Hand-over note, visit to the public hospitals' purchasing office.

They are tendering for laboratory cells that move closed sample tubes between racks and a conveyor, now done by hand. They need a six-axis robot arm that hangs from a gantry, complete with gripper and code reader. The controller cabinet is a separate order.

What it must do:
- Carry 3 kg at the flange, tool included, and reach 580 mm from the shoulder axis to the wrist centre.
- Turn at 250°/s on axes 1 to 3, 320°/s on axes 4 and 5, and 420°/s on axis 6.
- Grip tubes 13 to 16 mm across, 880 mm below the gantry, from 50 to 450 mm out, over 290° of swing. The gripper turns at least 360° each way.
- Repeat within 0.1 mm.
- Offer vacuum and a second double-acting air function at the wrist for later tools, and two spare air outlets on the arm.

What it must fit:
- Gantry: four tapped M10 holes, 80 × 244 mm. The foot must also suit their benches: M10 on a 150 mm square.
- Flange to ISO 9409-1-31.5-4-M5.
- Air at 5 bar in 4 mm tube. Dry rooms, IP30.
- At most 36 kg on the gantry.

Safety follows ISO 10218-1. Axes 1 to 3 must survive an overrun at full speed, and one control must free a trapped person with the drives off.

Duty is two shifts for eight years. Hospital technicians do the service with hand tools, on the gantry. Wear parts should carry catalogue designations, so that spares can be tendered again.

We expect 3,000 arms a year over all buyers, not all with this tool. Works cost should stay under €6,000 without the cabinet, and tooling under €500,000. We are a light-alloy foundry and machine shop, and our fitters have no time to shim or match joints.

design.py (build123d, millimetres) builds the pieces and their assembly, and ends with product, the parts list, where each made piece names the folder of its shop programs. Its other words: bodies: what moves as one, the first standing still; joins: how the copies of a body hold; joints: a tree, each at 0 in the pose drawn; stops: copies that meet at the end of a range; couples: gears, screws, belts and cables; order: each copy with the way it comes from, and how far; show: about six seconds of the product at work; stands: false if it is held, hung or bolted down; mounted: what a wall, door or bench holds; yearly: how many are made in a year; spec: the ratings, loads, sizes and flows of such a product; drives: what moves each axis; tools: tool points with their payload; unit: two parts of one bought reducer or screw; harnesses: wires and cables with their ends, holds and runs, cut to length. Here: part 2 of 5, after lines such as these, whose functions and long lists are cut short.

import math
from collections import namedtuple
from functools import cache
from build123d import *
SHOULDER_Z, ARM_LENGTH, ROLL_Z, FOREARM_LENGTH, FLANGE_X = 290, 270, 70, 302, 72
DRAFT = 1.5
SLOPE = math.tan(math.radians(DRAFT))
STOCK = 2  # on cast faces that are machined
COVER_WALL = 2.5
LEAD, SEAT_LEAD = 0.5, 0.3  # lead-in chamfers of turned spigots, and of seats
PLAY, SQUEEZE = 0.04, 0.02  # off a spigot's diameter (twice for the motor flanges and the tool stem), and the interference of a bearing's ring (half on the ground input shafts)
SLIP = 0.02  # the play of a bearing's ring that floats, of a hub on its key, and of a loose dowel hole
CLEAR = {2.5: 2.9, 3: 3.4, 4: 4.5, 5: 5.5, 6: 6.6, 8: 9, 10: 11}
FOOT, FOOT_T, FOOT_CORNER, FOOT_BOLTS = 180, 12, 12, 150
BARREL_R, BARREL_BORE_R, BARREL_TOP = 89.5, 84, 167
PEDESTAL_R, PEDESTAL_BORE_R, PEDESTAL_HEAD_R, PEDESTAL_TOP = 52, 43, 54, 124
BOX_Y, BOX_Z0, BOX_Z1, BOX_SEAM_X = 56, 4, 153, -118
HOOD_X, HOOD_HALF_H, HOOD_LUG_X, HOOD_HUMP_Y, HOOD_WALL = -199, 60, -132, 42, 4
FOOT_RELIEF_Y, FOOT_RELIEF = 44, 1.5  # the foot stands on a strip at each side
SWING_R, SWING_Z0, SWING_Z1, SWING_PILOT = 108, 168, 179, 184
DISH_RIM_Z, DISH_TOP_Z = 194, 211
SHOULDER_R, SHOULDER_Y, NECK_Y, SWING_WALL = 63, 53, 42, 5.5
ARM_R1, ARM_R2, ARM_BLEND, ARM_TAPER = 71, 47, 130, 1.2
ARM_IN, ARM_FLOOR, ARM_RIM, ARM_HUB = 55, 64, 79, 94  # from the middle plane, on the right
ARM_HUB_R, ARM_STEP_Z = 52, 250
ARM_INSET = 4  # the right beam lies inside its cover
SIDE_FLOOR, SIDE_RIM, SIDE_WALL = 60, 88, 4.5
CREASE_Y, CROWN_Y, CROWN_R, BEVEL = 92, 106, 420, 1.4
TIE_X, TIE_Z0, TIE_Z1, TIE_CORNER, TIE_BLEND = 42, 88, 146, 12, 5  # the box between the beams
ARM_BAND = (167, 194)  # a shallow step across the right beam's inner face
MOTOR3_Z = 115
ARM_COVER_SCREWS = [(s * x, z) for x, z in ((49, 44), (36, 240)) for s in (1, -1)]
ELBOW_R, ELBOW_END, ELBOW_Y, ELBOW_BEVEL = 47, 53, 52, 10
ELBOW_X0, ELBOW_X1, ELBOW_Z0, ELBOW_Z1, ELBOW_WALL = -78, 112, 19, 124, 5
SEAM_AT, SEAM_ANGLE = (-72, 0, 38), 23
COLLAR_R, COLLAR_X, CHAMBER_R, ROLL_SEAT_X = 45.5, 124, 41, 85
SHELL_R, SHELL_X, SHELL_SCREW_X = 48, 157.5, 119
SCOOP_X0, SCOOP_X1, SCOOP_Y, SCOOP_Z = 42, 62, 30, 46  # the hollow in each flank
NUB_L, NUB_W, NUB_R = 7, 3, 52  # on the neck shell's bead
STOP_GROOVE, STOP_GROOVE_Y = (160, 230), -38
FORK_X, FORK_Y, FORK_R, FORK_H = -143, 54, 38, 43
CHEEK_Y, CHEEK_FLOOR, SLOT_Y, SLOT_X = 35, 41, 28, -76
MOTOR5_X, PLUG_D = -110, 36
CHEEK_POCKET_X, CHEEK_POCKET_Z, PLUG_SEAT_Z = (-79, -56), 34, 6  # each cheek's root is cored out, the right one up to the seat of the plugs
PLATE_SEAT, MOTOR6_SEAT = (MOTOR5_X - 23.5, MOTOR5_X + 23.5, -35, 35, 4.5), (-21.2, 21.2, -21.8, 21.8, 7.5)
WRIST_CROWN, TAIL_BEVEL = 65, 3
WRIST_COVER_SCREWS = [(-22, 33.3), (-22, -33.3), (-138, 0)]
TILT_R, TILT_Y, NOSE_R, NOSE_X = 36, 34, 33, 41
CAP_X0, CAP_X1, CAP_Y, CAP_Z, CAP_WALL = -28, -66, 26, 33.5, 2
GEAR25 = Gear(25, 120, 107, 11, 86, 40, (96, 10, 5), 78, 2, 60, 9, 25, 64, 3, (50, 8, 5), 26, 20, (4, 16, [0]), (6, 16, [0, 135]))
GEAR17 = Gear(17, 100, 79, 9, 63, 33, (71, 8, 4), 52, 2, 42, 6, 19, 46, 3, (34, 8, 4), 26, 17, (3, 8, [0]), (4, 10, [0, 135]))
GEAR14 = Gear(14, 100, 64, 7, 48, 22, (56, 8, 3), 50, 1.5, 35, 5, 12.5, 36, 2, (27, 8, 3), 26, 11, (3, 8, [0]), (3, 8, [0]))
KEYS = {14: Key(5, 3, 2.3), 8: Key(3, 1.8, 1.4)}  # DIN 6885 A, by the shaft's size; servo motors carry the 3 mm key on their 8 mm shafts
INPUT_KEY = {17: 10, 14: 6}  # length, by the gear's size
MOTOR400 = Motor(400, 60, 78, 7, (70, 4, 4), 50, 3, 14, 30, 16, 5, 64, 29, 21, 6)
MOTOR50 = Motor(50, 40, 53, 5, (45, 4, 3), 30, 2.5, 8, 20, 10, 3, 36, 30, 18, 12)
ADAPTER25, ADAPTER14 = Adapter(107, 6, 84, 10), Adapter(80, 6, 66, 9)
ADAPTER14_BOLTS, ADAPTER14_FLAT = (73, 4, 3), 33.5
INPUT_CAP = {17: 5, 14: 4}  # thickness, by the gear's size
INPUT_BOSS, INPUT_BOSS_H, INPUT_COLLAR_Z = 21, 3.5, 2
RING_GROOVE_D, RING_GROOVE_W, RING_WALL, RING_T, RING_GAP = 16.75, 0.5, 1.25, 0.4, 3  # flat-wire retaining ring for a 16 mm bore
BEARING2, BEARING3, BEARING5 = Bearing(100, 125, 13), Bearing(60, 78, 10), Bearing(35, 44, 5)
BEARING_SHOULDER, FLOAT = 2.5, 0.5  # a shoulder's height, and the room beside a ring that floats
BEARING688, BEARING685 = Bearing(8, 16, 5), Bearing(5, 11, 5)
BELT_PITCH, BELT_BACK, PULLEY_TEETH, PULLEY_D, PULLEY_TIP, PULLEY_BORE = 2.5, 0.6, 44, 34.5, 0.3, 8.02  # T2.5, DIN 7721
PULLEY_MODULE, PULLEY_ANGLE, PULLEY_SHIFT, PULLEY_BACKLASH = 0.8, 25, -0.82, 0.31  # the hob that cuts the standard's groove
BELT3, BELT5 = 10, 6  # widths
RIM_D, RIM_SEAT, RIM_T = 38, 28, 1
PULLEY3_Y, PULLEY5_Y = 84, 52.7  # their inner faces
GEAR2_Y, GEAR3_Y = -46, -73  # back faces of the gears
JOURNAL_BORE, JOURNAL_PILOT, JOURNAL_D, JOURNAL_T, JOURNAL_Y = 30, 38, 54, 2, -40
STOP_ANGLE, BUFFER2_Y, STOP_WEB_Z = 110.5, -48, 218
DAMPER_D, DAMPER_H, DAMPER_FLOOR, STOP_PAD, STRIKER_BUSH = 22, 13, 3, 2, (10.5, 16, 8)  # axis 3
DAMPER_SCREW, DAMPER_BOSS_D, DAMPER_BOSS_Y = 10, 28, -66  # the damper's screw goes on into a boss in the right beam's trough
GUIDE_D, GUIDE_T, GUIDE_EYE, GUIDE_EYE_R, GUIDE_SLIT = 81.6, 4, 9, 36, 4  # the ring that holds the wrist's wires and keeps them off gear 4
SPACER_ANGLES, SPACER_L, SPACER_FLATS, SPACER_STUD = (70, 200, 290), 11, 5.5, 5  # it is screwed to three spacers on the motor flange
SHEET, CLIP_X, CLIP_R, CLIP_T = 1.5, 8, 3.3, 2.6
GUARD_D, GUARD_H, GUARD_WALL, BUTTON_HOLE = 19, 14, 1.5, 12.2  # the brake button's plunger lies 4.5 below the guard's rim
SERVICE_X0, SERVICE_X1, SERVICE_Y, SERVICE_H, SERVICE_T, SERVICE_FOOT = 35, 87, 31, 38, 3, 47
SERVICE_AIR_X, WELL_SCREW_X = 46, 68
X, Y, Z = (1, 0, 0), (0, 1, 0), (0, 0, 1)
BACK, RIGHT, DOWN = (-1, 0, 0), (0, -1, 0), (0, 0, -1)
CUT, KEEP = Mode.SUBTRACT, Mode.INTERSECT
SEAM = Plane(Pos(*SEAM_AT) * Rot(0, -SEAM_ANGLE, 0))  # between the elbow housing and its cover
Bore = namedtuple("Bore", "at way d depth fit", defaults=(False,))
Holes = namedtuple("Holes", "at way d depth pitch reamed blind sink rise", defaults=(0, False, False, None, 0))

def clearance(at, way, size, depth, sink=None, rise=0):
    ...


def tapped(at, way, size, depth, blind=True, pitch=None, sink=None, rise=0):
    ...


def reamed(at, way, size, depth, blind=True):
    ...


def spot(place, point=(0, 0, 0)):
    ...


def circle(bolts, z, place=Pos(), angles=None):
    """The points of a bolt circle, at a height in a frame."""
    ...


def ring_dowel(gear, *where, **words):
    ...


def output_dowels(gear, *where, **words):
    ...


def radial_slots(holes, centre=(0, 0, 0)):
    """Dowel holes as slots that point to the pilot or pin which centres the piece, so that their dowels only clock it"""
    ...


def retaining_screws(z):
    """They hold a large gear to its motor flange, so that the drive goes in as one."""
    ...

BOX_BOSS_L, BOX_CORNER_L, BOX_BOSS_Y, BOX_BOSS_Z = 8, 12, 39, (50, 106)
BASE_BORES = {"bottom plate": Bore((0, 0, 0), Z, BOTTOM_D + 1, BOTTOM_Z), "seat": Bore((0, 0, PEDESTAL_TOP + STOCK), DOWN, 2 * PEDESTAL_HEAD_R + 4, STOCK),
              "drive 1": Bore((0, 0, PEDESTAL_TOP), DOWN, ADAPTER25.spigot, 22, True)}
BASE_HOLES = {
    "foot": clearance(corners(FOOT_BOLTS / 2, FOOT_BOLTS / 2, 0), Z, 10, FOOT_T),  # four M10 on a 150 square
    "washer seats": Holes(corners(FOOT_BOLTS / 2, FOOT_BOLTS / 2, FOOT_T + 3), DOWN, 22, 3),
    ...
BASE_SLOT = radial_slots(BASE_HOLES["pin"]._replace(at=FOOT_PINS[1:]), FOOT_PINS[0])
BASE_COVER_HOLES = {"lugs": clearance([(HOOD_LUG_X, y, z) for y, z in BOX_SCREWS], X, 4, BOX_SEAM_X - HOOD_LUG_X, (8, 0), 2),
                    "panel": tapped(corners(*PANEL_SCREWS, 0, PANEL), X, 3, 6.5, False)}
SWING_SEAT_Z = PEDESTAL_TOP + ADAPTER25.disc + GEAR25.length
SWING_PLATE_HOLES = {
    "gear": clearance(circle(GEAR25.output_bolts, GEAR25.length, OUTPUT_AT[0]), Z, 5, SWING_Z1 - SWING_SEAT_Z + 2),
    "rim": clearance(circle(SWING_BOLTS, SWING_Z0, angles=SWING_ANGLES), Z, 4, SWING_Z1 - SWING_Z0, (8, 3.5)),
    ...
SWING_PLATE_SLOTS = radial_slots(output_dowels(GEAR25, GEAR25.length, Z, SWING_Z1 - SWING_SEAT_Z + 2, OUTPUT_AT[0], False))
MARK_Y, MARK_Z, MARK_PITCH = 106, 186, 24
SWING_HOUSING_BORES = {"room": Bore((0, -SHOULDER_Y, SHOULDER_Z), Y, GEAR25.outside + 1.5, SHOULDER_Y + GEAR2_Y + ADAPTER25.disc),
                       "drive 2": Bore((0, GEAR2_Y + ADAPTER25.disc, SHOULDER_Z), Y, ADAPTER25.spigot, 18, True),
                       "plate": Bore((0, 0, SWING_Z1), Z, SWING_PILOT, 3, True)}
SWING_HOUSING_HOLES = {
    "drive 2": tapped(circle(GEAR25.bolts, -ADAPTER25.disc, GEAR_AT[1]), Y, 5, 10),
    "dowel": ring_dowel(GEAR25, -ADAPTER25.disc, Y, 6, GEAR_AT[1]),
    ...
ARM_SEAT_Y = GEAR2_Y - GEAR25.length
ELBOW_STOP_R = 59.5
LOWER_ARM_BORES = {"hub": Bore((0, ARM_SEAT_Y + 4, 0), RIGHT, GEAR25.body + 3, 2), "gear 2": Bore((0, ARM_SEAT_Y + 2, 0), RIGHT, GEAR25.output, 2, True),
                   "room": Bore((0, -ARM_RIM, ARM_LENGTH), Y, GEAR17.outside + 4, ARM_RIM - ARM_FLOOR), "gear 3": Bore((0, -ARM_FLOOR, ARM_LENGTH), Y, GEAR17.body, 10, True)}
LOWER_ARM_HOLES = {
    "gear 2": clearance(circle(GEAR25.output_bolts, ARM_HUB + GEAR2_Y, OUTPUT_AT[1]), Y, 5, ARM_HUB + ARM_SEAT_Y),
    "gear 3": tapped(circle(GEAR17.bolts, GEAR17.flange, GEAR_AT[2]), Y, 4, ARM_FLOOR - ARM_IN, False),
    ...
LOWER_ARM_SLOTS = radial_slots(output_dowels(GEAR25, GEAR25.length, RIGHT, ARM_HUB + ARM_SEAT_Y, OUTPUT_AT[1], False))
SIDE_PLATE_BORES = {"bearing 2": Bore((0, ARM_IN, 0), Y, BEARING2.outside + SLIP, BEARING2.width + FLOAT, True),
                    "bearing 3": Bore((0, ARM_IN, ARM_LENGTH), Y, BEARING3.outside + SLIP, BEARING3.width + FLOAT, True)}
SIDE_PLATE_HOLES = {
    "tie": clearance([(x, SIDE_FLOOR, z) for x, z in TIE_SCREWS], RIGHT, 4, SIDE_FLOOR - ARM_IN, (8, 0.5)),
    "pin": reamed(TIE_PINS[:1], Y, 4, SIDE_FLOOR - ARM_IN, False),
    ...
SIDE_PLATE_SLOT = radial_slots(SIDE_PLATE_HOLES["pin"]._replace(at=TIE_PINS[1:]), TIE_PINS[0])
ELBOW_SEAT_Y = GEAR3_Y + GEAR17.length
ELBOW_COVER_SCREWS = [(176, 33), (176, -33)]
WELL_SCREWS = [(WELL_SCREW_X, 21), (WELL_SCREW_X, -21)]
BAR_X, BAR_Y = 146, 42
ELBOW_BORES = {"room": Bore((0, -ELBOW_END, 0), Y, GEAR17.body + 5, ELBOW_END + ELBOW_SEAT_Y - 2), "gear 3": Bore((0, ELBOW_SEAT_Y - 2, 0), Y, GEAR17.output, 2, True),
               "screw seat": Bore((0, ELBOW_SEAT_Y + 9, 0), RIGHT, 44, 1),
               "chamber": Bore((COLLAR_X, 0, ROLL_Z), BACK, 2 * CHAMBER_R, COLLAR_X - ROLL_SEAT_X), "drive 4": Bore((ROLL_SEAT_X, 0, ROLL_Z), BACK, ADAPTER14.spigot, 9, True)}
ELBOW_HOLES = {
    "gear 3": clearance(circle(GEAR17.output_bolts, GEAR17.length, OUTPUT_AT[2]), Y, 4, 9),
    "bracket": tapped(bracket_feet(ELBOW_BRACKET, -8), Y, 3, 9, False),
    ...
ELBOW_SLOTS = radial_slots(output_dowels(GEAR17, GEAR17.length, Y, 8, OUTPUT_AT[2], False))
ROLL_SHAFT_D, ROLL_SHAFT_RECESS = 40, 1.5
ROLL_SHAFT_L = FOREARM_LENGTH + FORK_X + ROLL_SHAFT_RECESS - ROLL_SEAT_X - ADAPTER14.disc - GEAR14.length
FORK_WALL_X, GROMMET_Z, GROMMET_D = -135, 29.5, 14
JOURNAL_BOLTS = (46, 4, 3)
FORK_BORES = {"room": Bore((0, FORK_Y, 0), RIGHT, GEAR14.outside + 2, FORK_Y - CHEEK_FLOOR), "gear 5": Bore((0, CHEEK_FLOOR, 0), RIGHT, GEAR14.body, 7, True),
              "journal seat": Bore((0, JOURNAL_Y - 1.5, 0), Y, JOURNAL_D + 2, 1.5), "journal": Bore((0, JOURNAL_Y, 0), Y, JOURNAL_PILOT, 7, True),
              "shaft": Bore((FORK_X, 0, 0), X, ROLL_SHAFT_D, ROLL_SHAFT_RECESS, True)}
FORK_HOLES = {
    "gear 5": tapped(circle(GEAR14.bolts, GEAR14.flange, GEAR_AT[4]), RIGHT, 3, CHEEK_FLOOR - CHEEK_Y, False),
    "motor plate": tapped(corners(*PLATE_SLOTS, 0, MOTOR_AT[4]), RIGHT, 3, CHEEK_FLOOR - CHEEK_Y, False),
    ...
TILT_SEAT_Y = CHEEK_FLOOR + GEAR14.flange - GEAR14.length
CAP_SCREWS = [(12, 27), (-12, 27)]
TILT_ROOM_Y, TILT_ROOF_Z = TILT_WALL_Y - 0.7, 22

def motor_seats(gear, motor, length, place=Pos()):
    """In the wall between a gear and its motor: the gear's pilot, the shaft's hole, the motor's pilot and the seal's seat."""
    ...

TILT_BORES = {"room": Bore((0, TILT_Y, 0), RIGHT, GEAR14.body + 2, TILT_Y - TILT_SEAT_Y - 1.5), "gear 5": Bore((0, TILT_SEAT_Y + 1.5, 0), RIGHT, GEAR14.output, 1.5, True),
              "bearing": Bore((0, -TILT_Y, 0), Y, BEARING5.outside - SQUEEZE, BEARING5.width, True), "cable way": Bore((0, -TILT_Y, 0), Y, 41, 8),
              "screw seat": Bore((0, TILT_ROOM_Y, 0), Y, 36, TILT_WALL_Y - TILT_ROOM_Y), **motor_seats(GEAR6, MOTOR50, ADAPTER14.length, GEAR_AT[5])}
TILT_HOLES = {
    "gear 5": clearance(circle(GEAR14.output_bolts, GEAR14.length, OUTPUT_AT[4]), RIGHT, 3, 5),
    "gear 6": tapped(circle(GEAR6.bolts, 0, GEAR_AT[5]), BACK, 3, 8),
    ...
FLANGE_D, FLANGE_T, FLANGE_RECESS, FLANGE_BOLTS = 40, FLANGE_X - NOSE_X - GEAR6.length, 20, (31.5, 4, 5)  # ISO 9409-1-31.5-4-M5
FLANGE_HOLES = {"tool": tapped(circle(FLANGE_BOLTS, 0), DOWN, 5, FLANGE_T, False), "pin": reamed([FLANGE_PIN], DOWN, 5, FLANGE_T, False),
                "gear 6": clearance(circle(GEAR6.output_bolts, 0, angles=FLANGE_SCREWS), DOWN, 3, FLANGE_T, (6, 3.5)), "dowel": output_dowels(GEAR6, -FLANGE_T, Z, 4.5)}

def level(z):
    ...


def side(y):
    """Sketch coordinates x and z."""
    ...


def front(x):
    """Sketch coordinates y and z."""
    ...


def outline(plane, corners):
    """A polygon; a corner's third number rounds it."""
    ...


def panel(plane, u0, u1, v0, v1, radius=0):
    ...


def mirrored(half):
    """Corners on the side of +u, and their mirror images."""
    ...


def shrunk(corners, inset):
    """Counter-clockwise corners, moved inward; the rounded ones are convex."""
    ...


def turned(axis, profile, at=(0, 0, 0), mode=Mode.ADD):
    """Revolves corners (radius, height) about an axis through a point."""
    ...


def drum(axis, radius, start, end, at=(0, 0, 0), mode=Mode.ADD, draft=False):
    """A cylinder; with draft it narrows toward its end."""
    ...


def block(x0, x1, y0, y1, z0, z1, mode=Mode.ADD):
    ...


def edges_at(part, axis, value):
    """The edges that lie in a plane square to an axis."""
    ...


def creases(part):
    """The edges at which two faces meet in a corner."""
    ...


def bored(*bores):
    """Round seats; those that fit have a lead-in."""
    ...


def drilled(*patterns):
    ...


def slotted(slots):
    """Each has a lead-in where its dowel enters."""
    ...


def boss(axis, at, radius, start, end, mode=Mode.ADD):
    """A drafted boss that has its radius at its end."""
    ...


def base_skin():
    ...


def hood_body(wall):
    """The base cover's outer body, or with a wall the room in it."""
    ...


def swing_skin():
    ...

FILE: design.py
def keyhole(y, inset):
    """The lower arm's outline: two rounds, slightly tapered flanks and a blend into the shoulder."""
    reach = ARM_R2 + ARM_LENGTH * math.sin(math.radians(ARM_TAPER)) + ARM_BLEND
    turn = ARM_TAPER + math.degrees(math.acos(reach / (ARM_R1 + ARM_BLEND)))
    radial, flank = Vector(X).rotate(Axis.Z, turn), Vector(X).rotate(Axis.Z, ARM_TAPER)
    centre = radial * (ARM_R1 + ARM_BLEND)
    ahead = [radial * (ARM_R1 - inset), centre - (radial + flank).normalized() * (ARM_BLEND + inset),
             centre - flank * (ARM_BLEND + inset), Vector(0, ARM_LENGTH) + flank * (ARM_R2 - inset)]
    behind = [Vector(-p.X, p.Y) for p in ahead]
    with BuildSketch(side(y)) as sketch:
        with BuildLine():
            ThreePointArc(behind[0], (0, inset - ARM_R1), ahead[0])
            ThreePointArc(ahead[3], (0, ARM_LENGTH + ARM_R2 - inset), behind[3])
            for points in (ahead, behind):
                ThreePointArc(*points[:3])
                Line(*points[2:])
        make_face()
    return sketch.sketch


def arm_cover_body(hand, rim, wall):
    """A long cover from its rim outward: skirt, bevel and crown. With a wall, the room in it."""
    start, crease, top = rim - bool(wall), CREASE_Y - wall / 2, CROWN_Y + 2
    inset = wall + (crease - rim) * SLOPE
    with BuildPart() as body:
        loft([keyhole(hand * start, wall + (start - rim) * SLOPE), keyhole(hand * crease, inset), keyhole(hand * top, inset + (top - crease) * BEVEL)], ruled=True)
        fillet(edges_at(body, Y, hand * crease), 5 - wall)
        drum(Z, CROWN_R - wall, -100, 400, (0, hand * (CROWN_Y - CROWN_R), 0), KEEP)
        fillet(max(body.faces(), key=lambda f: hand * f.center().Y).edges(), 12 - wall)
    return body.part


def elbow_profile(y, inset):
    corners = [(200, ELBOW_Z0), (200, ELBOW_Z1), (ELBOW_X0 + 11, ELBOW_Z1, 28), (ELBOW_X0, 46, 40), (-38, -25), (10, -25), (10, ELBOW_Z0)]
    return outline(side(y), shrunk(corners, inset))


@cache
def elbow_box(wall):
    """The box of the elbow with its cover, running on past its nose. With a wall, the room in it."""
    flat, edge = ELBOW_Y - ELBOW_BEVEL - wall * 0.4, ELBOW_Y - wall
    rows = [(0, wall), (flat, wall + flat * SLOPE), (edge, wall + flat * SLOPE + edge - flat)]
    with BuildPart() as body:
        loft([elbow_profile(y, inset) for y, inset in [(-y, i) for y, i in rows[:0:-1]] + rows], ruled=True)
        ridges = [e for y in (flat, -flat) for e in edges_at(body, Y, y) if e.center().X < -30 or e.center().Z > ELBOW_Z1 - 10]
        fillet(ridges, 12 - wall)
        keel = ELBOW_Z0 + wall
        with BuildPart(mode=CUT):  # the round belly under the nose
            extrude(outline(front(-10), [(14, keel - 3), (edge - 6, keel + 9, 34 - wall), (edge + 3, keel + 38), (70, keel + 38), (70, keel - 3)]), 220)
            mirror(about=Plane.XZ)
    return body.part


def elbow_scoops(wall):
    """Cuts the hollows ahead of the barrel from the box, or with a wall their backs from the room."""
    radius = (SCOOP_X1 - SCOOP_X0) / 2 - 0.5 + wall
    for hand in (1, -1):
        drafted(rounded_box(SCOOP_X0 - wall, SCOOP_X1 + wall, 0, SCOOP_Z + wall, radius), hand * ARM_IN, hand * (SCOOP_Y - wall), CUT)


@cache
def elbow_skin():
    end, tip = ELBOW_END + STOCK, ARM_IN + BEARING3.width + STOCK
    rim, spigot = ELBOW_R - end * SLOPE, BEARING3.bore / 2 + STOCK
    with BuildPart() as skin:
        add(elbow_box(0))
        elbow_scoops(0)
        extrude(outline(level(-50), [(-90, -60), (ELBOW_X1 + 0.8, -60), (ELBOW_X1 + 0.8 + 60 * SLOPE, 0), (ELBOW_X1 + 0.8, 60), (-90, 60)]), 200, mode=KEEP)
        split(bisect_by=SEAM.offset(STOCK), keep=Keep.BOTTOM)
        turned(Y, [(0, -end), (rim, -end), (ELBOW_R, 0), (rim, end), (spigot + 1, end + 2), (spigot, tip), (0, tip)])
        drum(X, COLLAR_R + 1.5, ELBOW_X1 - 2, COLLAR_X + STOCK, (0, 0, ROLL_Z))
        boss(Y, (0, 0, 0), GEAR17.body / 2, -end, ELBOW_SEAT_Y - 2 - STOCK, CUT)
    return skin.part


def elbow_cover_body(wall):
    with BuildPart() as body:
        add(elbow_box(wall))
        low, length = -bool(wall), (ELBOW_X1 - SEAM_AT[0]) / math.cos(math.radians(SEAM_ANGLE))
        loft([panel(SEAM.offset(h), -60, length - i, i - ELBOW_Y, ELBOW_Y - i) for h, i in ((low, wall + 0.1 + low * SLOPE), (100, wall + 0.1 + 100 * SLOPE))], ruled=True, mode=KEEP)
    return body.part


def fork_profile(y, inset, tail=FORK_X):
    """The wrist's outline from the side: a round nose and flanks that spread toward the tail."""
    spread = math.atan2(FORK_H - FORK_R, -FORK_X)
    r, x = FORK_R - inset, tail + inset
    u, v, h = r * math.sin(spread), r * math.cos(spread), (r - x * math.sin(spread)) / math.cos(spread)
    with BuildSketch(side(y)) as sketch:
        with BuildLine():
            ThreePointArc((u, -v), (r, 0), (u, v))
            Polyline((u, v), (x, h), (x, -h), (u, -v))
        make_face()
    return sketch.sketch


@cache
def fork_skin():
    end = FORK_Y + STOCK
    with BuildPart() as skin:
        loft([fork_profile(y, (abs(y) - FORK_Y) * SLOPE, FORK_X - 1) for y in (-end, 0, end)], ruled=True)
    return skin.part


def wrist_cover_body(wall):
    start, crease, top = FORK_Y - bool(wall), FORK_Y + 3 - wall * 0.4, WRIST_CROWN - wall
    rows = [(y, wall + (y - FORK_Y) * SLOPE, FORK_X) for y in (start, crease)]
    bevel = (top - crease) * BEVEL
    with BuildPart() as body:
        loft([fork_profile(*row) for row in rows + [(top, rows[1][1] + bevel, FORK_X - bevel + TAIL_BEVEL)]], ruled=True)
        tail = {e for f in body.faces() if f.normal_at().X < -0.9 for e in f.edges()}
        fillet([e for y in (crease, top) for e in edges_at(body, Y, y) if e not in tail], 4 - wall)
    return body.part


@cache
def tilt_skin():
    end, rise = TILT_Y + 1.5, CAP_Y * SLOPE
    with BuildPart() as skin:
        turned(Y, [(0, -end), (TILT_R, -end), (TILT_R + end * SLOPE, 0), (TILT_R, end), (0, end)])
        drum(X, NOSE_R, 0, NOSE_X + STOCK)
        extrude(outline(front(0), mirrored([(0, -CAP_Z - rise), (CAP_Y, -CAP_Z, 5), (CAP_Y, CAP_Z, 5), (0, CAP_Z + rise)])), -40)
        split(bisect_by=front(CAP_X0 - STOCK))
        boss(Y, (0, 0, 0), GEAR14.body / 2 - 1, end, TILT_SEAT_Y + 3, CUT)
    return skin.part


def cap_body(wall):
    start, end = CAP_X0 + bool(wall), CAP_X1 + wall
    with BuildPart() as body:
        insets = [(x, wall + (CAP_X0 - x) * SLOPE) for x in (start, end - 1)]
        loft([panel(front(x), i - CAP_Y, CAP_Y - i, i - CAP_Z, CAP_Z - i, 7 - i) for x, i in insets], ruled=True)
        drum(Y, 110 - wall, -40, 40, (CAP_X1 + 110, 0, 0), KEEP)
        fillet(body.faces().sort_by(Axis.X)[0].edges(), 5 - wall)
    return body.part


# Castings: the skin, less the rooms that cores and dies leave, then machined
@cache
def base_room():
    y, z0, z1 = BOX_Y - 5, BOX_Z0 + 6, BOX_Z1 - 6
    bosses = [c for z in BOX_BOSS_Z for c in ((y, z - 10, 3), (33, z - 10, 4), (33, z + 10, 4), (y, z + 10, 3))]
    with BuildPart() as room:
        extrude(outline(front(BOX_SEAM_X - 5), mirrored([(42, z0, 3), (42, z0 + 8, 3), (y, z0 + 8, 3), *bosses, (y, z1 - 8, 3), (42, z1 - 8, 3), (42, z1, 3)])), BOX_BOSS_L + 5)
        for length, inset in ((BOX_BOSS_L, 8), (BOX_CORNER_L, 0)):  # the box is cored out behind the bosses of its sides and of its corners
            extrude(panel(front(BOX_SEAM_X + length), -y, y, z0 + inset, z1 - inset, 3), 50 - length)
        drum(Z, BARREL_R, 0, BARREL_TOP, mode=CUT)
        extrude(panel(front(-100), -30, 30, 20, 76, 6), 35)  # window to the box
        extrude(panel(front(-56), -16, 16, 8, 70, 4), 26)  # window to the sockets of motor 1
        top = BARREL_TOP + 5
        turned(Z, [(0, -5), (PEDESTAL_BORE_R, -5), (PEDESTAL_BORE_R, 100), (PEDESTAL_BORE_R - 3, 108), (PEDESTAL_BORE_R - 3, PEDESTAL_TOP + STOCK), (PEDESTAL_HEAD_R, PEDESTAL_TOP + STOCK),
                   (PEDESTAL_HEAD_R, 108), (PEDESTAL_R, 92), (PEDESTAL_R, FOOT_T, 3), (BARREL_BORE_R, FOOT_T, 3), (BARREL_BORE_R, top), (0, top)])
    return room.part


@cache
def base_casting():
    with BuildPart() as casting:
        add(base_skin())
        add(base_room(), mode=CUT)
    return casting.part


def make_base():
    with BuildPart() as base:
        add(base_casting())
        block(BOX_SEAM_X, FOOT, -FOOT, FOOT, 0, BARREL_TOP, KEEP)
        block(-FOOT, FOOT, -FOOT_RELIEF_Y, FOOT_RELIEF_Y, 0, FOOT_RELIEF, CUT)
        bored(*BASE_BORES.values())
        drilled(*BASE_HOLES.values())
        slotted(BASE_SLOT)
    return base.part


@cache
def base_cover_room():
    with BuildPart() as room:
        add(hood_body(HOOD_WALL))
        loft([panel(front(HOOD_X + x), -46 - x * SLOPE, 46 + x * SLOPE, 28 - x * SLOPE, 129 + x * SLOPE, 14 + x * SLOPE) for x in (8, -STOCK)], ruled=True)  # window
    return room.part


@cache
def base_cover_casting():
    with BuildPart() as casting:
        add(hood_body(0))
        add(base_cover_room(), mode=CUT)
    return casting.part


def make_base_cover():
    with BuildPart() as cover:
        add(base_cover_casting())
        block(HOOD_X, BOX_SEAM_X, -FOOT, FOOT, 0, BARREL_TOP, KEEP)
        drilled(*BASE_COVER_HOLES.values())
    return cover.part


def swing_window(z, grow):
    """The harness rises through this window."""
    return panel(level(z), -34 - grow, 22 + grow, -80 - grow, -38 + grow, 14 + grow)


@cache
def swing_plate_casting():
    low, high = SWING_Z0 - STOCK, SWING_Z1 + 2 + STOCK
    with BuildPart() as casting:
        boss(Z, (0, 0, 0), SWING_R + STOCK, low, high)
        loft([swing_window(z, (z - low) * SLOPE) for z in (low, high)], ruled=True, mode=CUT)
    return casting.part


def swing_plate_profile():
    seat, pilot, top = GEAR25.output / 2, (SWING_PILOT - 0.1) / 2, SWING_Z1 + 2
    return [(12.5, SWING_SEAT_Z), (seat, SWING_SEAT_Z), (seat, SWING_Z0 + LEAD), (seat + LEAD, SWING_Z0), (SWING_R - 1, SWING_Z0), (SWING_R, SWING_Z0 + 1),
            (SWING_R, SWING_Z1), (pilot, SWING_Z1), (pilot, top - LEAD), (pilot - LEAD, top), (12.5, top)]


def make_swing_plate():
    with BuildPart() as plate:
        add(swing_plate_casting())
        turned(Z, swing_plate_profile(), mode=KEEP)
        drilled(*SWING_PLATE_HOLES.values())
        slotted(SWING_PLATE_SLOTS)
    return plate.part


@cache
def swing_room():
    r, seat, bore = SHOULDER_R - SWING_WALL, GEAR2_Y + ADAPTER25.disc, ADAPTER25.spigot / 2 - STOCK
    with BuildPart() as room:
        turned(Y, [(0, -60), (52, -60), (52, seat - STOCK), (bore, seat - STOCK), (bore, seat + 15), (r, seat + 15, 4), (r, SHOULDER_Y - 6, 4), (45.5, SHOULDER_Y - 6, 3), (45.5, 75), (0, 75)], (0, 0, SHOULDER_Z))
        extrude(panel(side(47), 35, 60, SHOULDER_Z - 10, SHOULDER_Z + 10, 3), -30, mode=CUT)  # lug for the cable bridge
        turned(Z, [(0, SWING_Z1 - 5), (90, SWING_Z1 - 5), (90, 192, 4), (72, DISH_TOP_Z - 7, 10), (0, DISH_TOP_Z + 2)])
        extrude(panel(level(DISH_RIM_Z), -r, r, -33, NECK_Y - 6.5, 4), 76)
        extrude(panel(level(DISH_RIM_Z), -r + 0.5, r - 0.5, seat + 20, NECK_Y - 7, 4), SHOULDER_Z - DISH_RIM_Z)
        turned(Y, [(bore, seat), (56, seat), (56, seat + 15), (bore, seat + 15)], (0, 0, SHOULDER_Z), CUT)  # ring for the gear's screws
    return room.part


@cache
def swing_housing_casting():
    with BuildPart() as casting:
        add(swing_skin())
        add(swing_room(), mode=CUT)
    return casting.part


def spigot(bearing, shoulder, reach, at=(0, 0, 0)):
    """Cuts a barrel's left end down to a bearing's seat."""
    r, tip = (bearing.bore + SQUEEZE) / 2, ARM_IN + bearing.width
    turned(Y, [(0, tip), (r - SEAT_LEAD, tip), (r, tip - SEAT_LEAD), (r, ARM_IN), (r + BEARING_SHOULDER, ARM_IN), (r + BEARING_SHOULDER, shoulder), (reach, shoulder), (reach, tip + 5), (0, tip + 5)], at, CUT)


def make_swing_housing():
    with BuildPart() as housing:
        add(swing_housing_casting())
        block(-120, 120, -MARK_Y, MARK_Y, SWING_Z1, 400, KEEP)
        block(-SHOULDER_R - 2, SHOULDER_R + 2, -60, -SHOULDER_Y, STOP_WEB_Z - 1, 400, CUT)
        spigot(BEARING2, SHOULDER_Y, SHOULDER_R + 2, (0, 0, SHOULDER_Z))
        bored(*SWING_HOUSING_BORES.values())
        drilled(*SWING_HOUSING_HOLES.values())
    return housing.part


def drafted(points, start, end, mode=Mode.ADD):
    """A prism across the arm that has these corners at its end, and is larger at its start."""
    loft([outline(side(start), shrunk(points, -abs(end - start) * SLOPE)), outline(side(end), points)], ruled=True, mode=mode)


def rounded_box(x0, x1, z0, z1, radius):
    return [(x0, z0, radius), (x1, z0, radius), (x1, z1, radius), (x0, z1, radius)]


def cover_lugs(floor, rim):
    """Lugs on a trough's wall for its cover's screws."""
    for x, z in ARM_COVER_SCREWS:
        drafted(rounded_box(*sorted((x - math.copysign(4.5, x), x * 1.6)), z - 4.5, z + 4.5, 4), floor, rim, CUT)


@cache
def lower_arm_beam():
    """The right beam, outside the parting."""
    rim, floor, wall = -ARM_RIM - STOCK, -ARM_FLOOR + 2, ARM_INSET + 6
    with BuildPart() as trough:
        loft([keyhole(rim - 1, wall), keyhole(floor, wall + 0.6)], ruled=True)
        cover_lugs(floor + 1, rim - 2)
        boss(Y, (0, 0, 0), 64, floor + 1, -73, CUT)
        boss(Y, (0, 0, ARM_LENGTH), GEAR17.outside / 2 + 1, floor + 1, -ARM_FLOOR - STOCK, CUT)
        drafted(rounded_box(-60, 60, MOTOR3_Z - 29, MOTOR3_Z + 29, 4), floor + 1, rim - 2, CUT)  # pad of motor 3
        drafted(rounded_box(-60, 60, 188, 193, 2), floor + 1, -74, CUT)  # rib
        boss(Y, (0, 0, ARM_LENGTH - ELBOW_STOP_R), DAMPER_BOSS_D / 2, floor + 1, DAMPER_BOSS_Y, CUT)  # behind the elbow's damper
    with BuildPart() as beam:
        loft([keyhole(-ARM_IN, ARM_INSET), keyhole(rim, ARM_INSET + 0.7)], ruled=True)
        add(trough.part, mode=CUT)
        extrude(outline(front(-60), [(-ARM_FLOOR - STOCK, ARM_STEP_Z - 2), (-90, ARM_STEP_Z - 3), (-90, 330), (-ARM_FLOOR - STOCK, 330)]), 120, mode=CUT)
        boss(Y, (0, 0, 0), ARM_HUB_R, floor, -ARM_HUB - STOCK)
        boss(Y, (0, 0, ARM_LENGTH - ELBOW_STOP_R), DAMPER_D / 2 + 1, -ARM_IN, STOP_PAD - ARM_IN + 1.5)  # pad of the elbow's damper
    return beam.part


@cache
def lower_arm_tie():
    """The box between the beams; its upper side blends into the right one."""
    end = ARM_IN + STOCK
    with BuildPart() as tie:
        drafted(rounded_box(-TIE_X, TIE_X, TIE_Z0, TIE_Z1, TIE_CORNER), -ARM_IN, end)
        blend = [(TIE_BLEND * (1 - math.cos(a)) - ARM_IN, TIE_BLEND * (1 - math.sin(a)) - 0.2) for a in map(math.radians, (0, 30, 50, 70, 90))]
        loft([outline(side(y), shrunk(rounded_box(0.3 - TIE_X, TIE_X - 0.3, MOTOR3_Z, TIE_Z1 + rise, TIE_CORNER), (y - end) * SLOPE)) for y, rise in blend], ruled=True)
    return tie.part


@cache
def lower_arm_hub_room():
    with BuildPart() as room:
        turned(Y, [(0, -ARM_IN), (56, -ARM_IN), (55.5, -65, 2), (46, -65, 2), (45.5, ARM_SEAT_Y + 4), (0, ARM_SEAT_Y + 4)])
        boss(Y, (0, 0, ARM_LENGTH), GEAR17.body / 2 - STOCK - 0.3, -ARM_IN, -ARM_FLOOR - STOCK)
        extrude(outline(front(0), [(-ARM_IN, ARM_BAND[0]), (-ARM_IN - 1, ARM_BAND[0] + 1), (-ARM_IN - 1, ARM_BAND[1] - 1), (-ARM_IN, ARM_BAND[1])]), ARM_R2 + 2, both=True)
    return room.part


@cache
def lower_arm_tunnel():
    with BuildPart() as room:
        extrude(panel(side(-ARM_RIM + 11), -31, 31, MOTOR3_Z - 22.5, MOTOR3_Z + 24, 4), -(ARM_RIM + ARM_IN - 6))
        extrude(panel(side(-ARM_RIM - 5), -22, 22, MOTOR3_Z - 22.5, MOTOR3_Z + 23, 4), -20)
    return room.part


@cache
def lower_arm_casting():
    with BuildPart() as casting:
        add([lower_arm_beam(), lower_arm_tie()])
        add([lower_arm_hub_room(), lower_arm_tunnel()], mode=CUT)
    return casting.part

def make_lower_arm():
    with BuildPart() as arm:
        add(lower_arm_casting())
        block(-90, 90, -ARM_HUB, ARM_IN, -90, 330, KEEP)
        turned(Y, [(ARM_HUB_R + STOCK, -ARM_RIM), (400, -ARM_RIM), (400, -90), (ARM_HUB_R + STOCK, -90)], mode=CUT)
        block(-60, 60, -90, -ARM_FLOOR, ARM_STEP_Z, 330, CUT)
        bored(*LOWER_ARM_BORES.values())
        drilled(*LOWER_ARM_HOLES.values())
        slotted(LOWER_ARM_SLOTS)
    return arm.part


@cache
def side_plate_skin():
    with BuildPart() as skin:
        loft([keyhole(y, (SIDE_RIM - y) * SLOPE) for y in (ARM_IN - STOCK, SIDE_RIM + STOCK)], ruled=True)
    return skin.part


@cache
def side_plate_pins():
    with BuildPart() as pins:
        for bearing, z in ((BEARING2, 0), (BEARING3, ARM_LENGTH)):
            boss(Y, (0, 0, z), bearing.outside / 2 - 2.5, ARM_IN - STOCK, ARM_IN + bearing.width + 4)
        drafted(rounded_box(-3, 31, MOTOR3_Z - 21, MOTOR3_Z + 21, 6), ARM_IN - STOCK, SIDE_FLOOR)  # window for the leads of motor 3
    return pins.part


@cache
def side_plate_room():
    rim = SIDE_RIM + STOCK + 1
    with BuildPart() as room:
        loft([keyhole(y, SIDE_WALL + (SIDE_RIM - y) * SLOPE) for y in (SIDE_FLOOR, rim)], ruled=True)
        fillet(edges_at(room, Y, SIDE_FLOOR), 3)
        cover_lugs(ARM_IN, rim + 1)
        drafted(rounded_box(-60, 60, 238, ARM_LENGTH, 4), ARM_IN, ARM_IN + BEARING3.width + 4, CUT)
        for bearing, z in ((BEARING2, 0), (BEARING3, ARM_LENGTH)):
            boss(Y, (0, 0, z), bearing.outside / 2 + 5.5, ARM_IN, ARM_IN + bearing.width + 4, CUT)
    return room.part


@cache
def side_plate_casting():
    with BuildPart() as casting:
        add(side_plate_skin())
        add([side_plate_room(), side_plate_pins()], mode=CUT)
    return casting.part


def make_side_plate():
    with BuildPart() as plate:
        add(side_plate_casting())
        block(-90, 90, ARM_IN, SIDE_RIM, -90, 330, KEEP)
        bored(*SIDE_PLATE_BORES.values())
        drilled(*SIDE_PLATE_HOLES.values())
        slotted(SIDE_PLATE_SLOT)
    return plate.part


@cache
def elbow_room():
    wall, bore = ELBOW_SEAT_Y + 9, ADAPTER14.spigot / 2 - STOCK
    with BuildPart() as room:
        add(elbow_box(ELBOW_WALL))
        elbow_scoops(ELBOW_WALL)
        block(-90, ELBOW_X1 - 6, -60, 60, -20, 130, KEEP)
        block(ROLL_SEAT_X - 8, ROLL_SEAT_X + STOCK, -60, 60, 0, 130, CUT)  # wall of drive 4
        block(ROLL_SEAT_X, ELBOW_X1, -60, 60, ROLL_Z + 21, 130, CUT)
        block(-90, -25, -60, STOP_GROOVE_Y + 6, -30, 39, CUT)  # metal behind the stop's groove
        drum(Y, ELBOW_R - 7, -60, wall, mode=CUT)
        for x in (52, 78, BAR_X):
            for y in (36, -60):
                extrude(panel(SEAM.offset(-14), x - 5, x + 5, y, y + 24, 4), 40, mode=CUT)
        turned(Y, [(0, wall), (ELBOW_R - 6, wall, 3), (ELBOW_R - 6, 48, 3), (25.5, 48, 3), (25.5, 72), (0, 72)])
        turned(X, [(0, 70), (bore, 70), (bore, ROLL_SEAT_X + STOCK), (CHAMBER_R - STOCK, ROLL_SEAT_X + STOCK), (CHAMBER_R - STOCK, 130), (0, 130)], (0, 0, ROLL_Z))
        extrude(outline(level(ROLL_Z + 20), [(70, -11), (88, -11), (88, -25, 3), (103, -25, 3), (103, 25, 3), (88, 25, 3), (88, 11), (70, 11)]), 40)  # way of the wrist's wires
        split(bisect_by=SEAM.offset(STOCK + 3), keep=Keep.BOTTOM)
    return room.part


@cache
def elbow_housing_casting():
    with BuildPart() as casting:
        add(elbow_skin())
        add(elbow_room(), mode=CUT)
    return casting.part


def stop_groove():
    """The floor and the middle of the groove that the elbow's stop runs in"""
    middle = Edge.make_circle(ELBOW_STOP_R, start_angle=STOP_GROOVE[0], end_angle=STOP_GROOVE[1])
    with BuildSketch(side(STOP_GROOVE_Y)) as floor:
        SlotArc(middle, DAMPER_D + 4)
    return floor.sketch, side(STOP_GROOVE_Y) * middle


def make_elbow_housing():
    with BuildPart() as housing:
        add(elbow_housing_casting())
        split(bisect_by=SEAM, keep=Keep.BOTTOM)
        block(-90, COLLAR_X, -ELBOW_END, 80, -60, 140, KEEP)
        spigot(BEARING3, ELBOW_END, ELBOW_R + 2)
        turned(X, [(COLLAR_R - SEAT_LEAD, COLLAR_X), (COLLAR_R, COLLAR_X - SEAT_LEAD), (COLLAR_R, ELBOW_X1), (90, ELBOW_X1), (90, COLLAR_X)], (0, 0, ROLL_Z), CUT)
        extrude(stop_groove()[0], ELBOW_END + STOCK + STOP_GROOVE_Y, mode=CUT)
        bored(*ELBOW_BORES.values())
        drilled(*ELBOW_HOLES.values())
        slotted(ELBOW_SLOTS)
    return housing.part


@cache
def fork_slot():
    with BuildPart() as slot:
        half = [(50, CHEEK_Y), (-46, CHEEK_Y, 6), (-56, SLOT_Y, 6), (SLOT_X, SLOT_Y, 8)]
        extrude(outline(level(0), half + [(c[0], -c[1], *c[2:]) for c in half[::-1]]), 50, both=True)
        with BuildPart():  # its mouths flare toward the tail
            loft([panel(level(z), x, -50, 1 - SLOT_Y, SLOT_Y - 1, 7) for z, x in ((31, SLOT_X + 1), (47, SLOT_X - 7))], ruled=True)
            mirror(about=Plane.XY)
    return slot.part


@cache
def fork_room():
    floor = CHEEK_FLOOR + 1.5
    with BuildPart() as room:
        extrude(fork_profile(0, 5, FORK_WALL_X - 5), FORK_Y + 5, both=True)
        block(SLOT_X - 8, 50, JOURNAL_Y - 1.5, floor, -50, 50, CUT)
        block(FORK_X, 50, CHEEK_Y, floor, -50, 50, CUT)
        for x, z in WRIST_COVER_SCREWS:
            for hand in (1, -1):
                drum(Y, 4, hand * (CHEEK_Y + 1), hand * 70, (x, 0, z), CUT)
        extrude(panel(side(CHEEK_FLOOR), MOTOR5_X - 22.5, MOTOR5_X + 22.5, -22, 22, 4), 8, both=True)
        for hand, top in ((1, CHEEK_POCKET_Z), (-1, PLUG_SEAT_Z)):
            extrude(panel(side(hand * CHEEK_Y), *CHEEK_POCKET_X, -CHEEK_POCKET_Z, top, 4), hand * (CHEEK_Y - floor))
        drum(X, PLUG_D / 2, SLOT_X - 10, SLOT_X)  # the driver reaches the roll shaft's screws through here
        drum(Y, GEAR14.body / 2 - STOCK, CHEEK_Y, floor + 1)
        drum(Y, JOURNAL_PILOT / 2 - STOCK, -floor, -CHEEK_Y)
    return room.part


@cache
def wrist_fork_casting():
    with BuildPart() as casting:
        add(fork_skin())
        add(fork_slot(), mode=CUT)
        add(fork_room(), mode=CUT)
    return casting.part


def make_wrist_fork():
    with BuildPart() as fork:
        add(wrist_fork_casting())
        block(FORK_X, 50, -FORK_Y, FORK_Y, -50, 50, KEEP)
        extrude(panel(side(CHEEK_FLOOR), *PLATE_SEAT), -3, mode=CUT)
        bored(*FORK_BORES.values())
        drilled(*FORK_HOLES.values())
    return fork.part


@cache
def tilt_room():
    y, seat = TILT_ROOM_Y, NOSE_X - ADAPTER14.length - 1.5
    with BuildPart() as room:
        extrude(panel(front(CAP_X0 - 5), -y, y, -24, TILT_ROOF_Z, 3), seat - CAP_X0 + 5)
        extrude(panel(front(CAP_X0 - 5), -y, y, -30, 0, 3), 41)  # room for the plugs
        drum(Y, 24, -27, 0)  # and for their wires
        extrude(panel(side(-27), -14, 8, -29.5, 0, 5), -10)
        drum(Y, 18.5, -40, 0)
    return room.part


@cache
def tilt_body_casting():
    with BuildPart() as casting:
        add(tilt_skin())
        add(tilt_room(), mode=CUT)
    return casting.part


def make_tilt_body():
    with BuildPart() as body:
        add(tilt_body_casting())
        block(CAP_X0, NOSE_X, -TILT_Y, TILT_Y, -50, 50, KEEP)
        extrude(panel(front(NOSE_X - ADAPTER14.length), *MOTOR6_SEAT), -3, mode=CUT)
        bored(*TILT_BORES.values())
        drilled(*TILT_HOLES.values())
    return body.part


# Moulded covers: an outer body with its screw wells, less the room round their bosses
def screw_well(axis, at, seat, top, wall):
    """Cuts the well of an M3 screw from a cover's outer body, or its boss from the room."""
    spread = (top - seat) * math.tan(math.radians(0.7))
    well = [(0, seat - 1), (1.7, seat - 1), (1.75, seat + COVER_WALL), (3.1, seat + COVER_WALL), (3.1 + spread, top), (0, top)]
    turned(axis, [(0, seat), (4.7, seat), (4.7 + spread, top), (0, top)] if wall else well, at, CUT)


@cache
def arm_cover(hand, wall):
    with BuildPart() as body:
        add(arm_cover_body(hand, SIDE_RIM if hand > 0 else ARM_IN, wall))
        for x, z in ARM_COVER_SCREWS:
            screw_well((0, hand, 0), (x, 0, z), SIDE_RIM if hand > 0 else ARM_RIM, CROWN_Y, wall)
    return body.part


def shell(outer, room):
    with BuildPart() as cover:
        add(outer)
        add(room, mode=CUT)
    return cover.part


def make_belt_cover():
    return shell(arm_cover(-1, 0), arm_cover(-1, COVER_WALL))


def make_cable_cover():
    return shell(arm_cover(1, 0), arm_cover(1, COVER_WALL))


@cache
def elbow_cover(wall):
    """In the frame of the seam. The service recess lies over the user's air ports"""
    floor = SERVICE_H + COVER_WALL - wall
    grown = [(h, wall - 3 + (h - SERVICE_H) * SLOPE) for h in (floor, 80)]
    with BuildPart() as recess:
        loft([panel(level(h), SERVICE_X0 - g, SERVICE_X1 + g, -SERVICE_Y - g, SERVICE_Y + g, 6 + g) for h, g in grown], ruled=True)
        fillet(edges_at(recess, Z, floor), COVER_WALL / 2 + wall)
    with BuildPart() as body:
        add(SEAM.location.inverse() * elbow_cover_body(wall))
        for x, y in ELBOW_COVER_SCREWS:
            screw_well(Z, (x, y, 0), 0, 30, wall)
        add(recess.part, mode=CUT)
        if wall:
            fillet([e for e in creases(body) if e.center().Z > 0], wall / 2)
        else:
            fillet(body.edges(Select.NEW), 1.5 * COVER_WALL)
            with BuildSketch(level(SERVICE_H - 1)):
                with Locations((SERVICE_AIR_X, 0)):
                    SlotOverall(53, 13, rotation=90)
                with Locations(*WELL_SCREWS):
                    Circle(CLEAR[3] / 2)
            extrude(amount=5, taper=-DRAFT, mode=CUT)
    return body.part


def make_elbow_cover():
    return shell(elbow_cover(0), elbow_cover(COVER_WALL))


@cache
def neck_shell(wall):
    """One half, about the roll axis; it flares into the elbow and has a bead at the wrist."""
    r = SHELL_R - wall
    with BuildPart() as body:
        if wall:
            turned(X, [(0, ELBOW_X1 - 5), (r, ELBOW_X1 - 5), (r, SHELL_X + 5), (0, SHELL_X + 5)])
        else:
            turned(X, [(0, ELBOW_X1), (r + 2, ELBOW_X1), (r, ELBOW_X1 + 8, 20), (r, SHELL_X - 9), (r + 0.8, SHELL_X - 8), (r + 0.8, SHELL_X, 1), (0, SHELL_X)])
            turned(Z, [(0, 40), (1.7, 40), (1.8, SHELL_R - 0.6), (3.3, SHELL_R - 0.6), (3.5, 55), (0, 55)], (SHELL_SCREW_X, 0, 0), CUT)
            extrude(panel(level(SHELL_R - 1), SHELL_X - NUB_L - 1, SHELL_X - 1, -NUB_W / 2, NUB_W / 2, 1), NUB_R - SHELL_R + 1, taper=DRAFT)
            extrude(panel(level(0), ELBOW_X1 + 0.05, SHELL_X - 0.05, -60, 60), 60, taper=0.7, mode=KEEP)
        split(bisect_by=level(-bool(wall)))
    return body.part


def make_neck_shell():
    return shell(neck_shell(0), neck_shell(COVER_WALL))


@cache
def wrist_cover(wall):
    with BuildPart() as body:
        add(wrist_cover_body(wall))
        for x, z in WRIST_COVER_SCREWS:
            screw_well(Y, (x, 0, z), FORK_Y, WRIST_CROWN + 1, wall)
    return body.part


def make_wrist_cover():
    return shell(wrist_cover(0), wrist_cover(COVER_WALL))


@cache
def tilt_cap(wall):
    """Its screws sit at the foot of two flutes"""
    floor = CAP_X0 - COVER_WALL + 4 * bool(wall)
    with BuildPart() as body:
        add(cap_body(wall))
        for y, z in CAP_SCREWS:
            radii = [(x, 3.2 + wall + (CAP_X0 - x) * SLOPE / 2) for x in (floor, CAP_X1 - 1)]
            loft([panel(front(x), y - r, y + r, z - r, z + 20, r - 0.2) for x, r in radii], ruled=True, mode=CUT)
            if not wall:
                fillet([e for e in body.edges(Select.NEW) if e.center().X < floor - 1], 1.5 * CAP_WALL)
                boss(X, (0, y, z), CLEAR[3] / 2, floor - 1, CAP_X0 + 1, CUT)
        if wall:
            fillet([e for e in creases(body) if e.center().X < CAP_X0], wall / 2)
    return body.part


def make_tilt_cap():
    return shell(tilt_cap(0), tilt_cap(CAP_WALL))


# Turned pieces of the drives
def adapter_outside(adapter):
    r, s = adapter.outside / 2, adapter.spigot / 2 - PLAY
    return [(s - LEAD, -adapter.length), (s, LEAD - adapter.length), (s, -adapter.disc), (r - LEAD, -adapter.disc), (r, LEAD - adapter.disc), (r, -LEAD), (r - LEAD, 0)]


def adapter_holes(adapter, gear, motor):
    floor = gear.pilot_h + 0.1
    holes = {"motor": tapped(circle(motor.bolts, -floor), DOWN, motor.bolts[2], adapter.length - floor, False)}
    if adapter == ADAPTER25:
        return holes | {"gear": clearance(circle(gear.bolts, 0), DOWN, gear.bolts[2], adapter.disc), "retaining": tapped(retaining_screws(0), DOWN, 4, adapter.disc, False)}
    return holes | {"gear": tapped(circle(gear.bolts, 0), DOWN, gear.bolts[2], adapter.length, False), "dowel": ring_dowel(gear, 0, DOWN, adapter.length, blind=False),
                    "housing": clearance(circle(ADAPTER14_BOLTS, 0), DOWN, 3, adapter.disc), "housing dowel": reamed(circle(ADAPTER14_BOLTS, 0, angles=[180]), DOWN, 3, adapter.disc, False),
                    "spacers": tapped(circle(ADAPTER14_BOLTS, 0, angles=SPACER_ANGLES), DOWN, 3, adapter.disc, False)}


ADAPTER25_SLOT = radial_slots(ring_dowel(GEAR25, 0, DOWN, ADAPTER25.disc, blind=False))  # the gear's dowel passes through it into the housing


def motor_flange(adapter, gear, motor):
    with BuildPart() as flange:
        turned(Z, [(0, -adapter.length), *adapter_outside(adapter), (0, 0)])
        bored(*motor_seats(gear, motor, adapter.length).values())
        drilled(*adapter_holes(adapter, gear, motor).values())
        if adapter == ADAPTER14:
            block(ADAPTER14_FLAT, 50, -40, 40, -adapter.length, 0, CUT)  # the wrist's wires pass over this flat
        else:
            slotted(ADAPTER25_SLOT)
    return flange.part


def make_large_motor_flange():
    return motor_flange(ADAPTER25, GEAR25, MOTOR400)


def make_small_motor_flange():
    return motor_flange(ADAPTER14, GEAR14, MOTOR50)


def input_cap_seats(gear):
    return {"shaft hole": Bore((0, 0, INPUT_BOSS_H), DOWN, 13, INPUT_BOSS_H + INPUT_CAP[gear.size]),
            "bearing": Bore((0, 0, INPUT_BOSS_H), DOWN, BEARING688.outside + SLIP, INPUT_BOSS_H - INPUT_COLLAR_Z + BEARING688.width, True)}


def input_cap_holes(gear):
    return clearance(circle(gear.bolts, 0), DOWN, gear.bolts[2], INPUT_CAP[gear.size])


def input_cap(gear):
    """Its bearing locates the input shaft, between the seat's floor and a retaining ring; the pilot bearing in the gear floats."""
    r, t, floor = gear.outside / 2, INPUT_CAP[gear.size], -gear.pilot_h - 0.1
    with BuildPart() as cap:
        turned(Z, [(0, -t), (r, -t), (r, 0), (gear.pilot / 2, 0), (gear.pilot / 2, floor), (INPUT_BOSS / 2, floor), (INPUT_BOSS / 2, INPUT_BOSS_H), (0, INPUT_BOSS_H)])
        bored(*input_cap_seats(gear).values())
        drum(Z, RING_GROOVE_D / 2, INPUT_COLLAR_Z, INPUT_COLLAR_Z + RING_GROOVE_W, mode=CUT)
        drilled(input_cap_holes(gear))
    return cap.part


def make_elbow_input_cap():
    return input_cap(GEAR17)


def make_wrist_input_cap():
    return input_cap(GEAR14)


def pulley_width(belt):
    return belt + 0.5 + 2 * RIM_T


SHAFT_END = {17: -GEAR3_Y - PULLEY3_Y - pulley_width(BELT3), 14: CHEEK_FLOOR + GEAR14.flange - PULLEY5_Y - pulley_width(BELT5)}


def input_shaft_profile(gear):
    r, pin = [(bearing.bore + SQUEEZE / 2) / 2 for bearing in (BEARING688, BEARING685)]
    end, collar, tip = SHAFT_END[gear.size], INPUT_COLLAR_Z, gear.cup + BEARING685.width
    return [(r - 0.3, end), (r, end + 0.3), (r, collar), (5, collar), (5, collar + 1), (r, collar + 1), (r, gear.shaft_end - 0.3), (r - 0.3, gear.shaft_end),
            (pin, gear.shaft_end), (pin, tip - 0.3), (pin - 0.3, tip)]


def input_keys_z(gear):
    """The middles of the pulley's and the wave generator's keys."""
    return SHAFT_END[gear.size] + pulley_width(BELT3 if gear == GEAR17 else BELT5) / 2, (INPUT_COLLAR_Z + 1 + gear.shaft_end) / 2


def key_floor(shaft, length, z=0, tight=0):
    """The floor of a keyseat, on the side of +x."""
    with BuildSketch(front(shaft / 2 - KEYS[shaft].shaft_depth)) as floor:
        with Locations((0, z)):
            SlotOverall(length, KEYS[shaft].width - tight, rotation=90)
    return floor.sketch


def input_shaft(gear):
    with BuildPart() as shaft:
        profile = input_shaft_profile(gear)
        turned(Z, [(0, profile[0][1]), *profile, (0, profile[-1][1])])
        for z in input_keys_z(gear):
            extrude(key_floor(BEARING688.bore, INPUT_KEY[gear.size], z, SQUEEZE), 3, mode=CUT)  # a tight keyseat, P9
    return shaft.part


def make_elbow_input_shaft():
    return input_shaft(GEAR17)


def make_wrist_input_shaft():
    return input_shaft(GEAR14)


PULLEY_KEY = KEYS[BEARING688.bore]
KEYWAY_W, KEYWAY_TOP = PULLEY_KEY.width + SLIP, BEARING688.bore / 2 + PULLEY_KEY.hub_depth


def pulley_holes(belt):
    """One set screw bears on the key, the other on the shaft."""
    return [tapped([spot(Rot(0, 0, a), (PULLEY_D / 2, 0, pulley_width(belt) / 2))], inward, 3, PULLEY_D / 2 - 2, False) for a, inward in ((0, BACK), (90, RIGHT))]


def pulley_profile(belt):
    r, seat, w = PULLEY_D / 2, (RIM_SEAT + 0.07) / 2, pulley_width(belt)
    return [(seat, 0), (seat, RIM_T), (r, RIM_T), (r, w - RIM_T), (seat, w - RIM_T), (seat, w)]


def pulley(belt):
    """Grooves T2.5 to DIN 7721, form N: 1.83 wide between rounded tips, for the belt's tooth of 1.5. The hob leaves the flanks slightly curved and cuts 1.3 deep"""
    pitch_r, angle, w = PULLEY_MODULE * PULLEY_TEETH / 2, math.radians(PULLEY_ANGLE), pulley_width(belt)
    flank = []
    for r in (pitch_r + (PULLEY_SHIFT - 1.25) * PULLEY_MODULE, PULLEY_D / 2 - PULLEY_MODULE, PULLEY_D / 2 + 0.1):
        local = math.acos(min(1, pitch_r * math.cos(angle) / r))
        half = (math.pi / 2 - 2 * PULLEY_SHIFT * math.tan(angle) + PULLEY_BACKLASH / PULLEY_MODULE) / PULLEY_TEETH + math.tan(local) - local - math.tan(angle) + angle
        flank.append((r * math.cos(half), r * math.sin(half)))
    other = [(x, -y) for x, y in flank]
    with BuildSketch() as groove:
        with BuildLine():
            ThreePointArc(*flank)
            ThreePointArc(*other)
            Line(flank[0], other[0])
            Line(flank[2], other[2])
        make_face()
    with BuildPart() as wheel:
        with BuildSketch(level(RIM_T)) as teeth:
            Circle(PULLEY_D / 2)
            with PolarLocations(0, PULLEY_TEETH, 180 / PULLEY_TEETH):
                add(groove.sketch, mode=CUT)
            fillet(teeth.vertices().filter_by(lambda v: math.hypot(v.X, v.Y) > PULLEY_D / 2 - 0.01 and abs(v.Y) > 0.01), PULLEY_TIP)
        extrude(amount=w - 2 * RIM_T)
        drum(Z, pulley_profile(belt)[0][0], 0, w)
        drum(Z, PULLEY_BORE / 2, 0, w, mode=CUT)
        block(0, KEYWAY_TOP, -KEYWAY_W / 2, KEYWAY_W / 2, 0, w, CUT)
        drilled(*pulley_holes(belt))
    return wheel.part


def make_elbow_pulley():
    return pulley(BELT3)


def make_wrist_pulley():
    return pulley(BELT5)


def ring(bore, outside, width):
    with BuildPart() as part:
        turned(Z, [(bore / 2, 0), (outside / 2, 0), (outside / 2, width), (bore / 2, width)])
    return part.part


def make_pulley_rim():
    return ring(RIM_SEAT, RIM_D, RIM_T)


ROLL_SHAFT_OUTSIDE = [((ROLL_SHAFT_D - PLAY) / 2 - c, z) for c, z in ((LEAD, -ROLL_SHAFT_RECESS), (0, LEAD - ROLL_SHAFT_RECESS), (0, ROLL_SHAFT_L - LEAD), (LEAD, ROLL_SHAFT_L))]
ROLL_SHAFT_BORES = [Bore((0, 0, -ROLL_SHAFT_RECESS), Z, GEAR14.output, ROLL_SHAFT_RECESS, True), Bore((0, 0, 0), Z, 16, ROLL_SHAFT_L)]
ROLL_SHAFT_HOLES = {"screws": Holes(circle(GEAR14.output_bolts, ROLL_SHAFT_L), DOWN, 5, ROLL_SHAFT_L),
                    "gear dowel": output_dowels(GEAR14, 0, Z, 4.5), "fork dowel": output_dowels(GEAR14, ROLL_SHAFT_L, DOWN, 4)}


def make_roll_shaft():
    with BuildPart() as shaft:
        turned(Z, [(0, -ROLL_SHAFT_RECESS), *ROLL_SHAFT_OUTSIDE, (0, ROLL_SHAFT_L)])
        bored(*ROLL_SHAFT_BORES)
        drilled(*ROLL_SHAFT_HOLES.values())
    return shaft.part


GUIDE_OUTSIDE = [(GUIDE_D / 2 - LEAD, GUIDE_T), (GUIDE_D / 2, GUIDE_T - LEAD), (GUIDE_D / 2, 0)]
GUIDE_BORE = Bore((0, 0, 0), Z, GEAR14.body + 0.4, GUIDE_T, True)
GUIDE_SCREWS = clearance(circle(ADAPTER14_BOLTS, GUIDE_T, angles=SPACER_ANGLES), DOWN, 3, GUIDE_T, (6, 1.8))
GUIDE_HOLE = Holes([(GUIDE_EYE_R, 0, GUIDE_T)], DOWN, GUIDE_EYE, GUIDE_T)


def make_cable_guide():
    with BuildPart() as guide:
        turned(Z, [(0, GUIDE_T), *GUIDE_OUTSIDE, (0, 0)])
        bored(GUIDE_BORE)
        drilled(GUIDE_HOLE, GUIDE_SCREWS)
        block(GUIDE_EYE_R, GUIDE_D, -GUIDE_SLIT / 2, GUIDE_SLIT / 2, 0, GUIDE_T, CUT)
    return guide.part


JOURNAL_STEP = -JOURNAL_Y - TILT_Y - FLOAT
JOURNAL_L = JOURNAL_STEP + FLOAT + BEARING5.width
JOURNAL_OUTSIDE = [(JOURNAL_D / 2, -JOURNAL_T), (JOURNAL_D / 2, 0), ((JOURNAL_PILOT - PLAY) / 2, 0), ((JOURNAL_PILOT - PLAY) / 2, JOURNAL_STEP - 0.3), (JOURNAL_PILOT / 2 - 0.3, JOURNAL_STEP),
                   *[((BEARING5.bore - SLIP) / 2 - c, z) for c, z in ((0, JOURNAL_STEP), (0, JOURNAL_L - LEAD), (LEAD, JOURNAL_L))]]
JOURNAL_INSIDE = [(JOURNAL_BORE / 2 + c, z) for c, z in ((1, JOURNAL_L), (0, JOURNAL_L - 1), (0, 2 - JOURNAL_T), (2, -JOURNAL_T))]
JOURNAL_HOLES = clearance(circle(JOURNAL_BOLTS, -JOURNAL_T), Z, 3, JOURNAL_T)


def make_tilt_journal():
    with BuildPart() as journal:
        turned(Z, JOURNAL_OUTSIDE + JOURNAL_INSIDE)
        drilled(JOURNAL_HOLES)
    return journal.part


SPIGOT_PROFILE = [((FLANGE_RECESS - PLAY) / 2 - LEAD, -2), ((FLANGE_RECESS - PLAY) / 2, LEAD - 2), ((FLANGE_RECESS - PLAY) / 2, 0)]
FLANGE_OUTSIDE = [(r, z - FLANGE_T) for r, z in SPIGOT_PROFILE] + [(FLANGE_D / 2 - 0.01 - c, z) for c, z in ((0, -FLANGE_T), (0, -LEAD), (LEAD, 0))]
FLANGE_BORES = [Bore((0, 0, 0), DOWN, FLANGE_RECESS, 6, True), Bore((0, 0, 0), DOWN, 12, FLANGE_T + 2)]


def make_tool_flange():
    with BuildPart() as flange:
        turned(Z, [(0, -FLANGE_T - 2), *FLANGE_OUTSIDE, (0, 0)])
        bored(*FLANGE_BORES)
        drilled(*FLANGE_HOLES.values())
    return flange.part


GUARD_OUTSIDE = [(GUARD_D / 2 - SEAT_LEAD, GUARD_H), (GUARD_D / 2, GUARD_H - SEAT_LEAD), (GUARD_D / 2, 0)]
GUARD_WELL = Bore((0, 0, GUARD_H), DOWN, GUARD_D - 2 * GUARD_WALL, GUARD_H - GUARD_WALL, True)


def make_button_guard():
    """A cup round the brake button, so that only a fingertip put into it frees the brakes (ISO 10218-1)"""
    with BuildPart() as guard:
        turned(Z, [(BUTTON_HOLE / 2, GUARD_H), *GUARD_OUTSIDE, (BUTTON_HOLE / 2, 0)])
        bored(GUARD_WELL)
    return guard.part


# Sheet metal
def folded(path, y0, y1, t=SHEET):
    """Adds a bent strip. The path is one face of it, in x and z; the metal lies to its left, and bends have an inner radius of t."""
    points = [Vector(p) for p in path]
    normals = [(b - a).normalized().rotate(Axis.Z, 90) for a, b in zip(points, points[1:])]
    near, far = [], []
    for p, m, n in zip(points, normals[:1] + normals, normals + normals[-1:]):
        q, turn = p + (m + n) * (t / (1 + m.dot(n))), round(m.cross(n).Z)
        near.append((p.X, p.Y, t * (3 + turn) / 2)[:2 + abs(turn)])
        far.append((q.X, q.Y, t * (3 - turn) / 2)[:2 + abs(turn)])
    extrude(outline(side(y1), near + far[::-1]), y1 - y0)
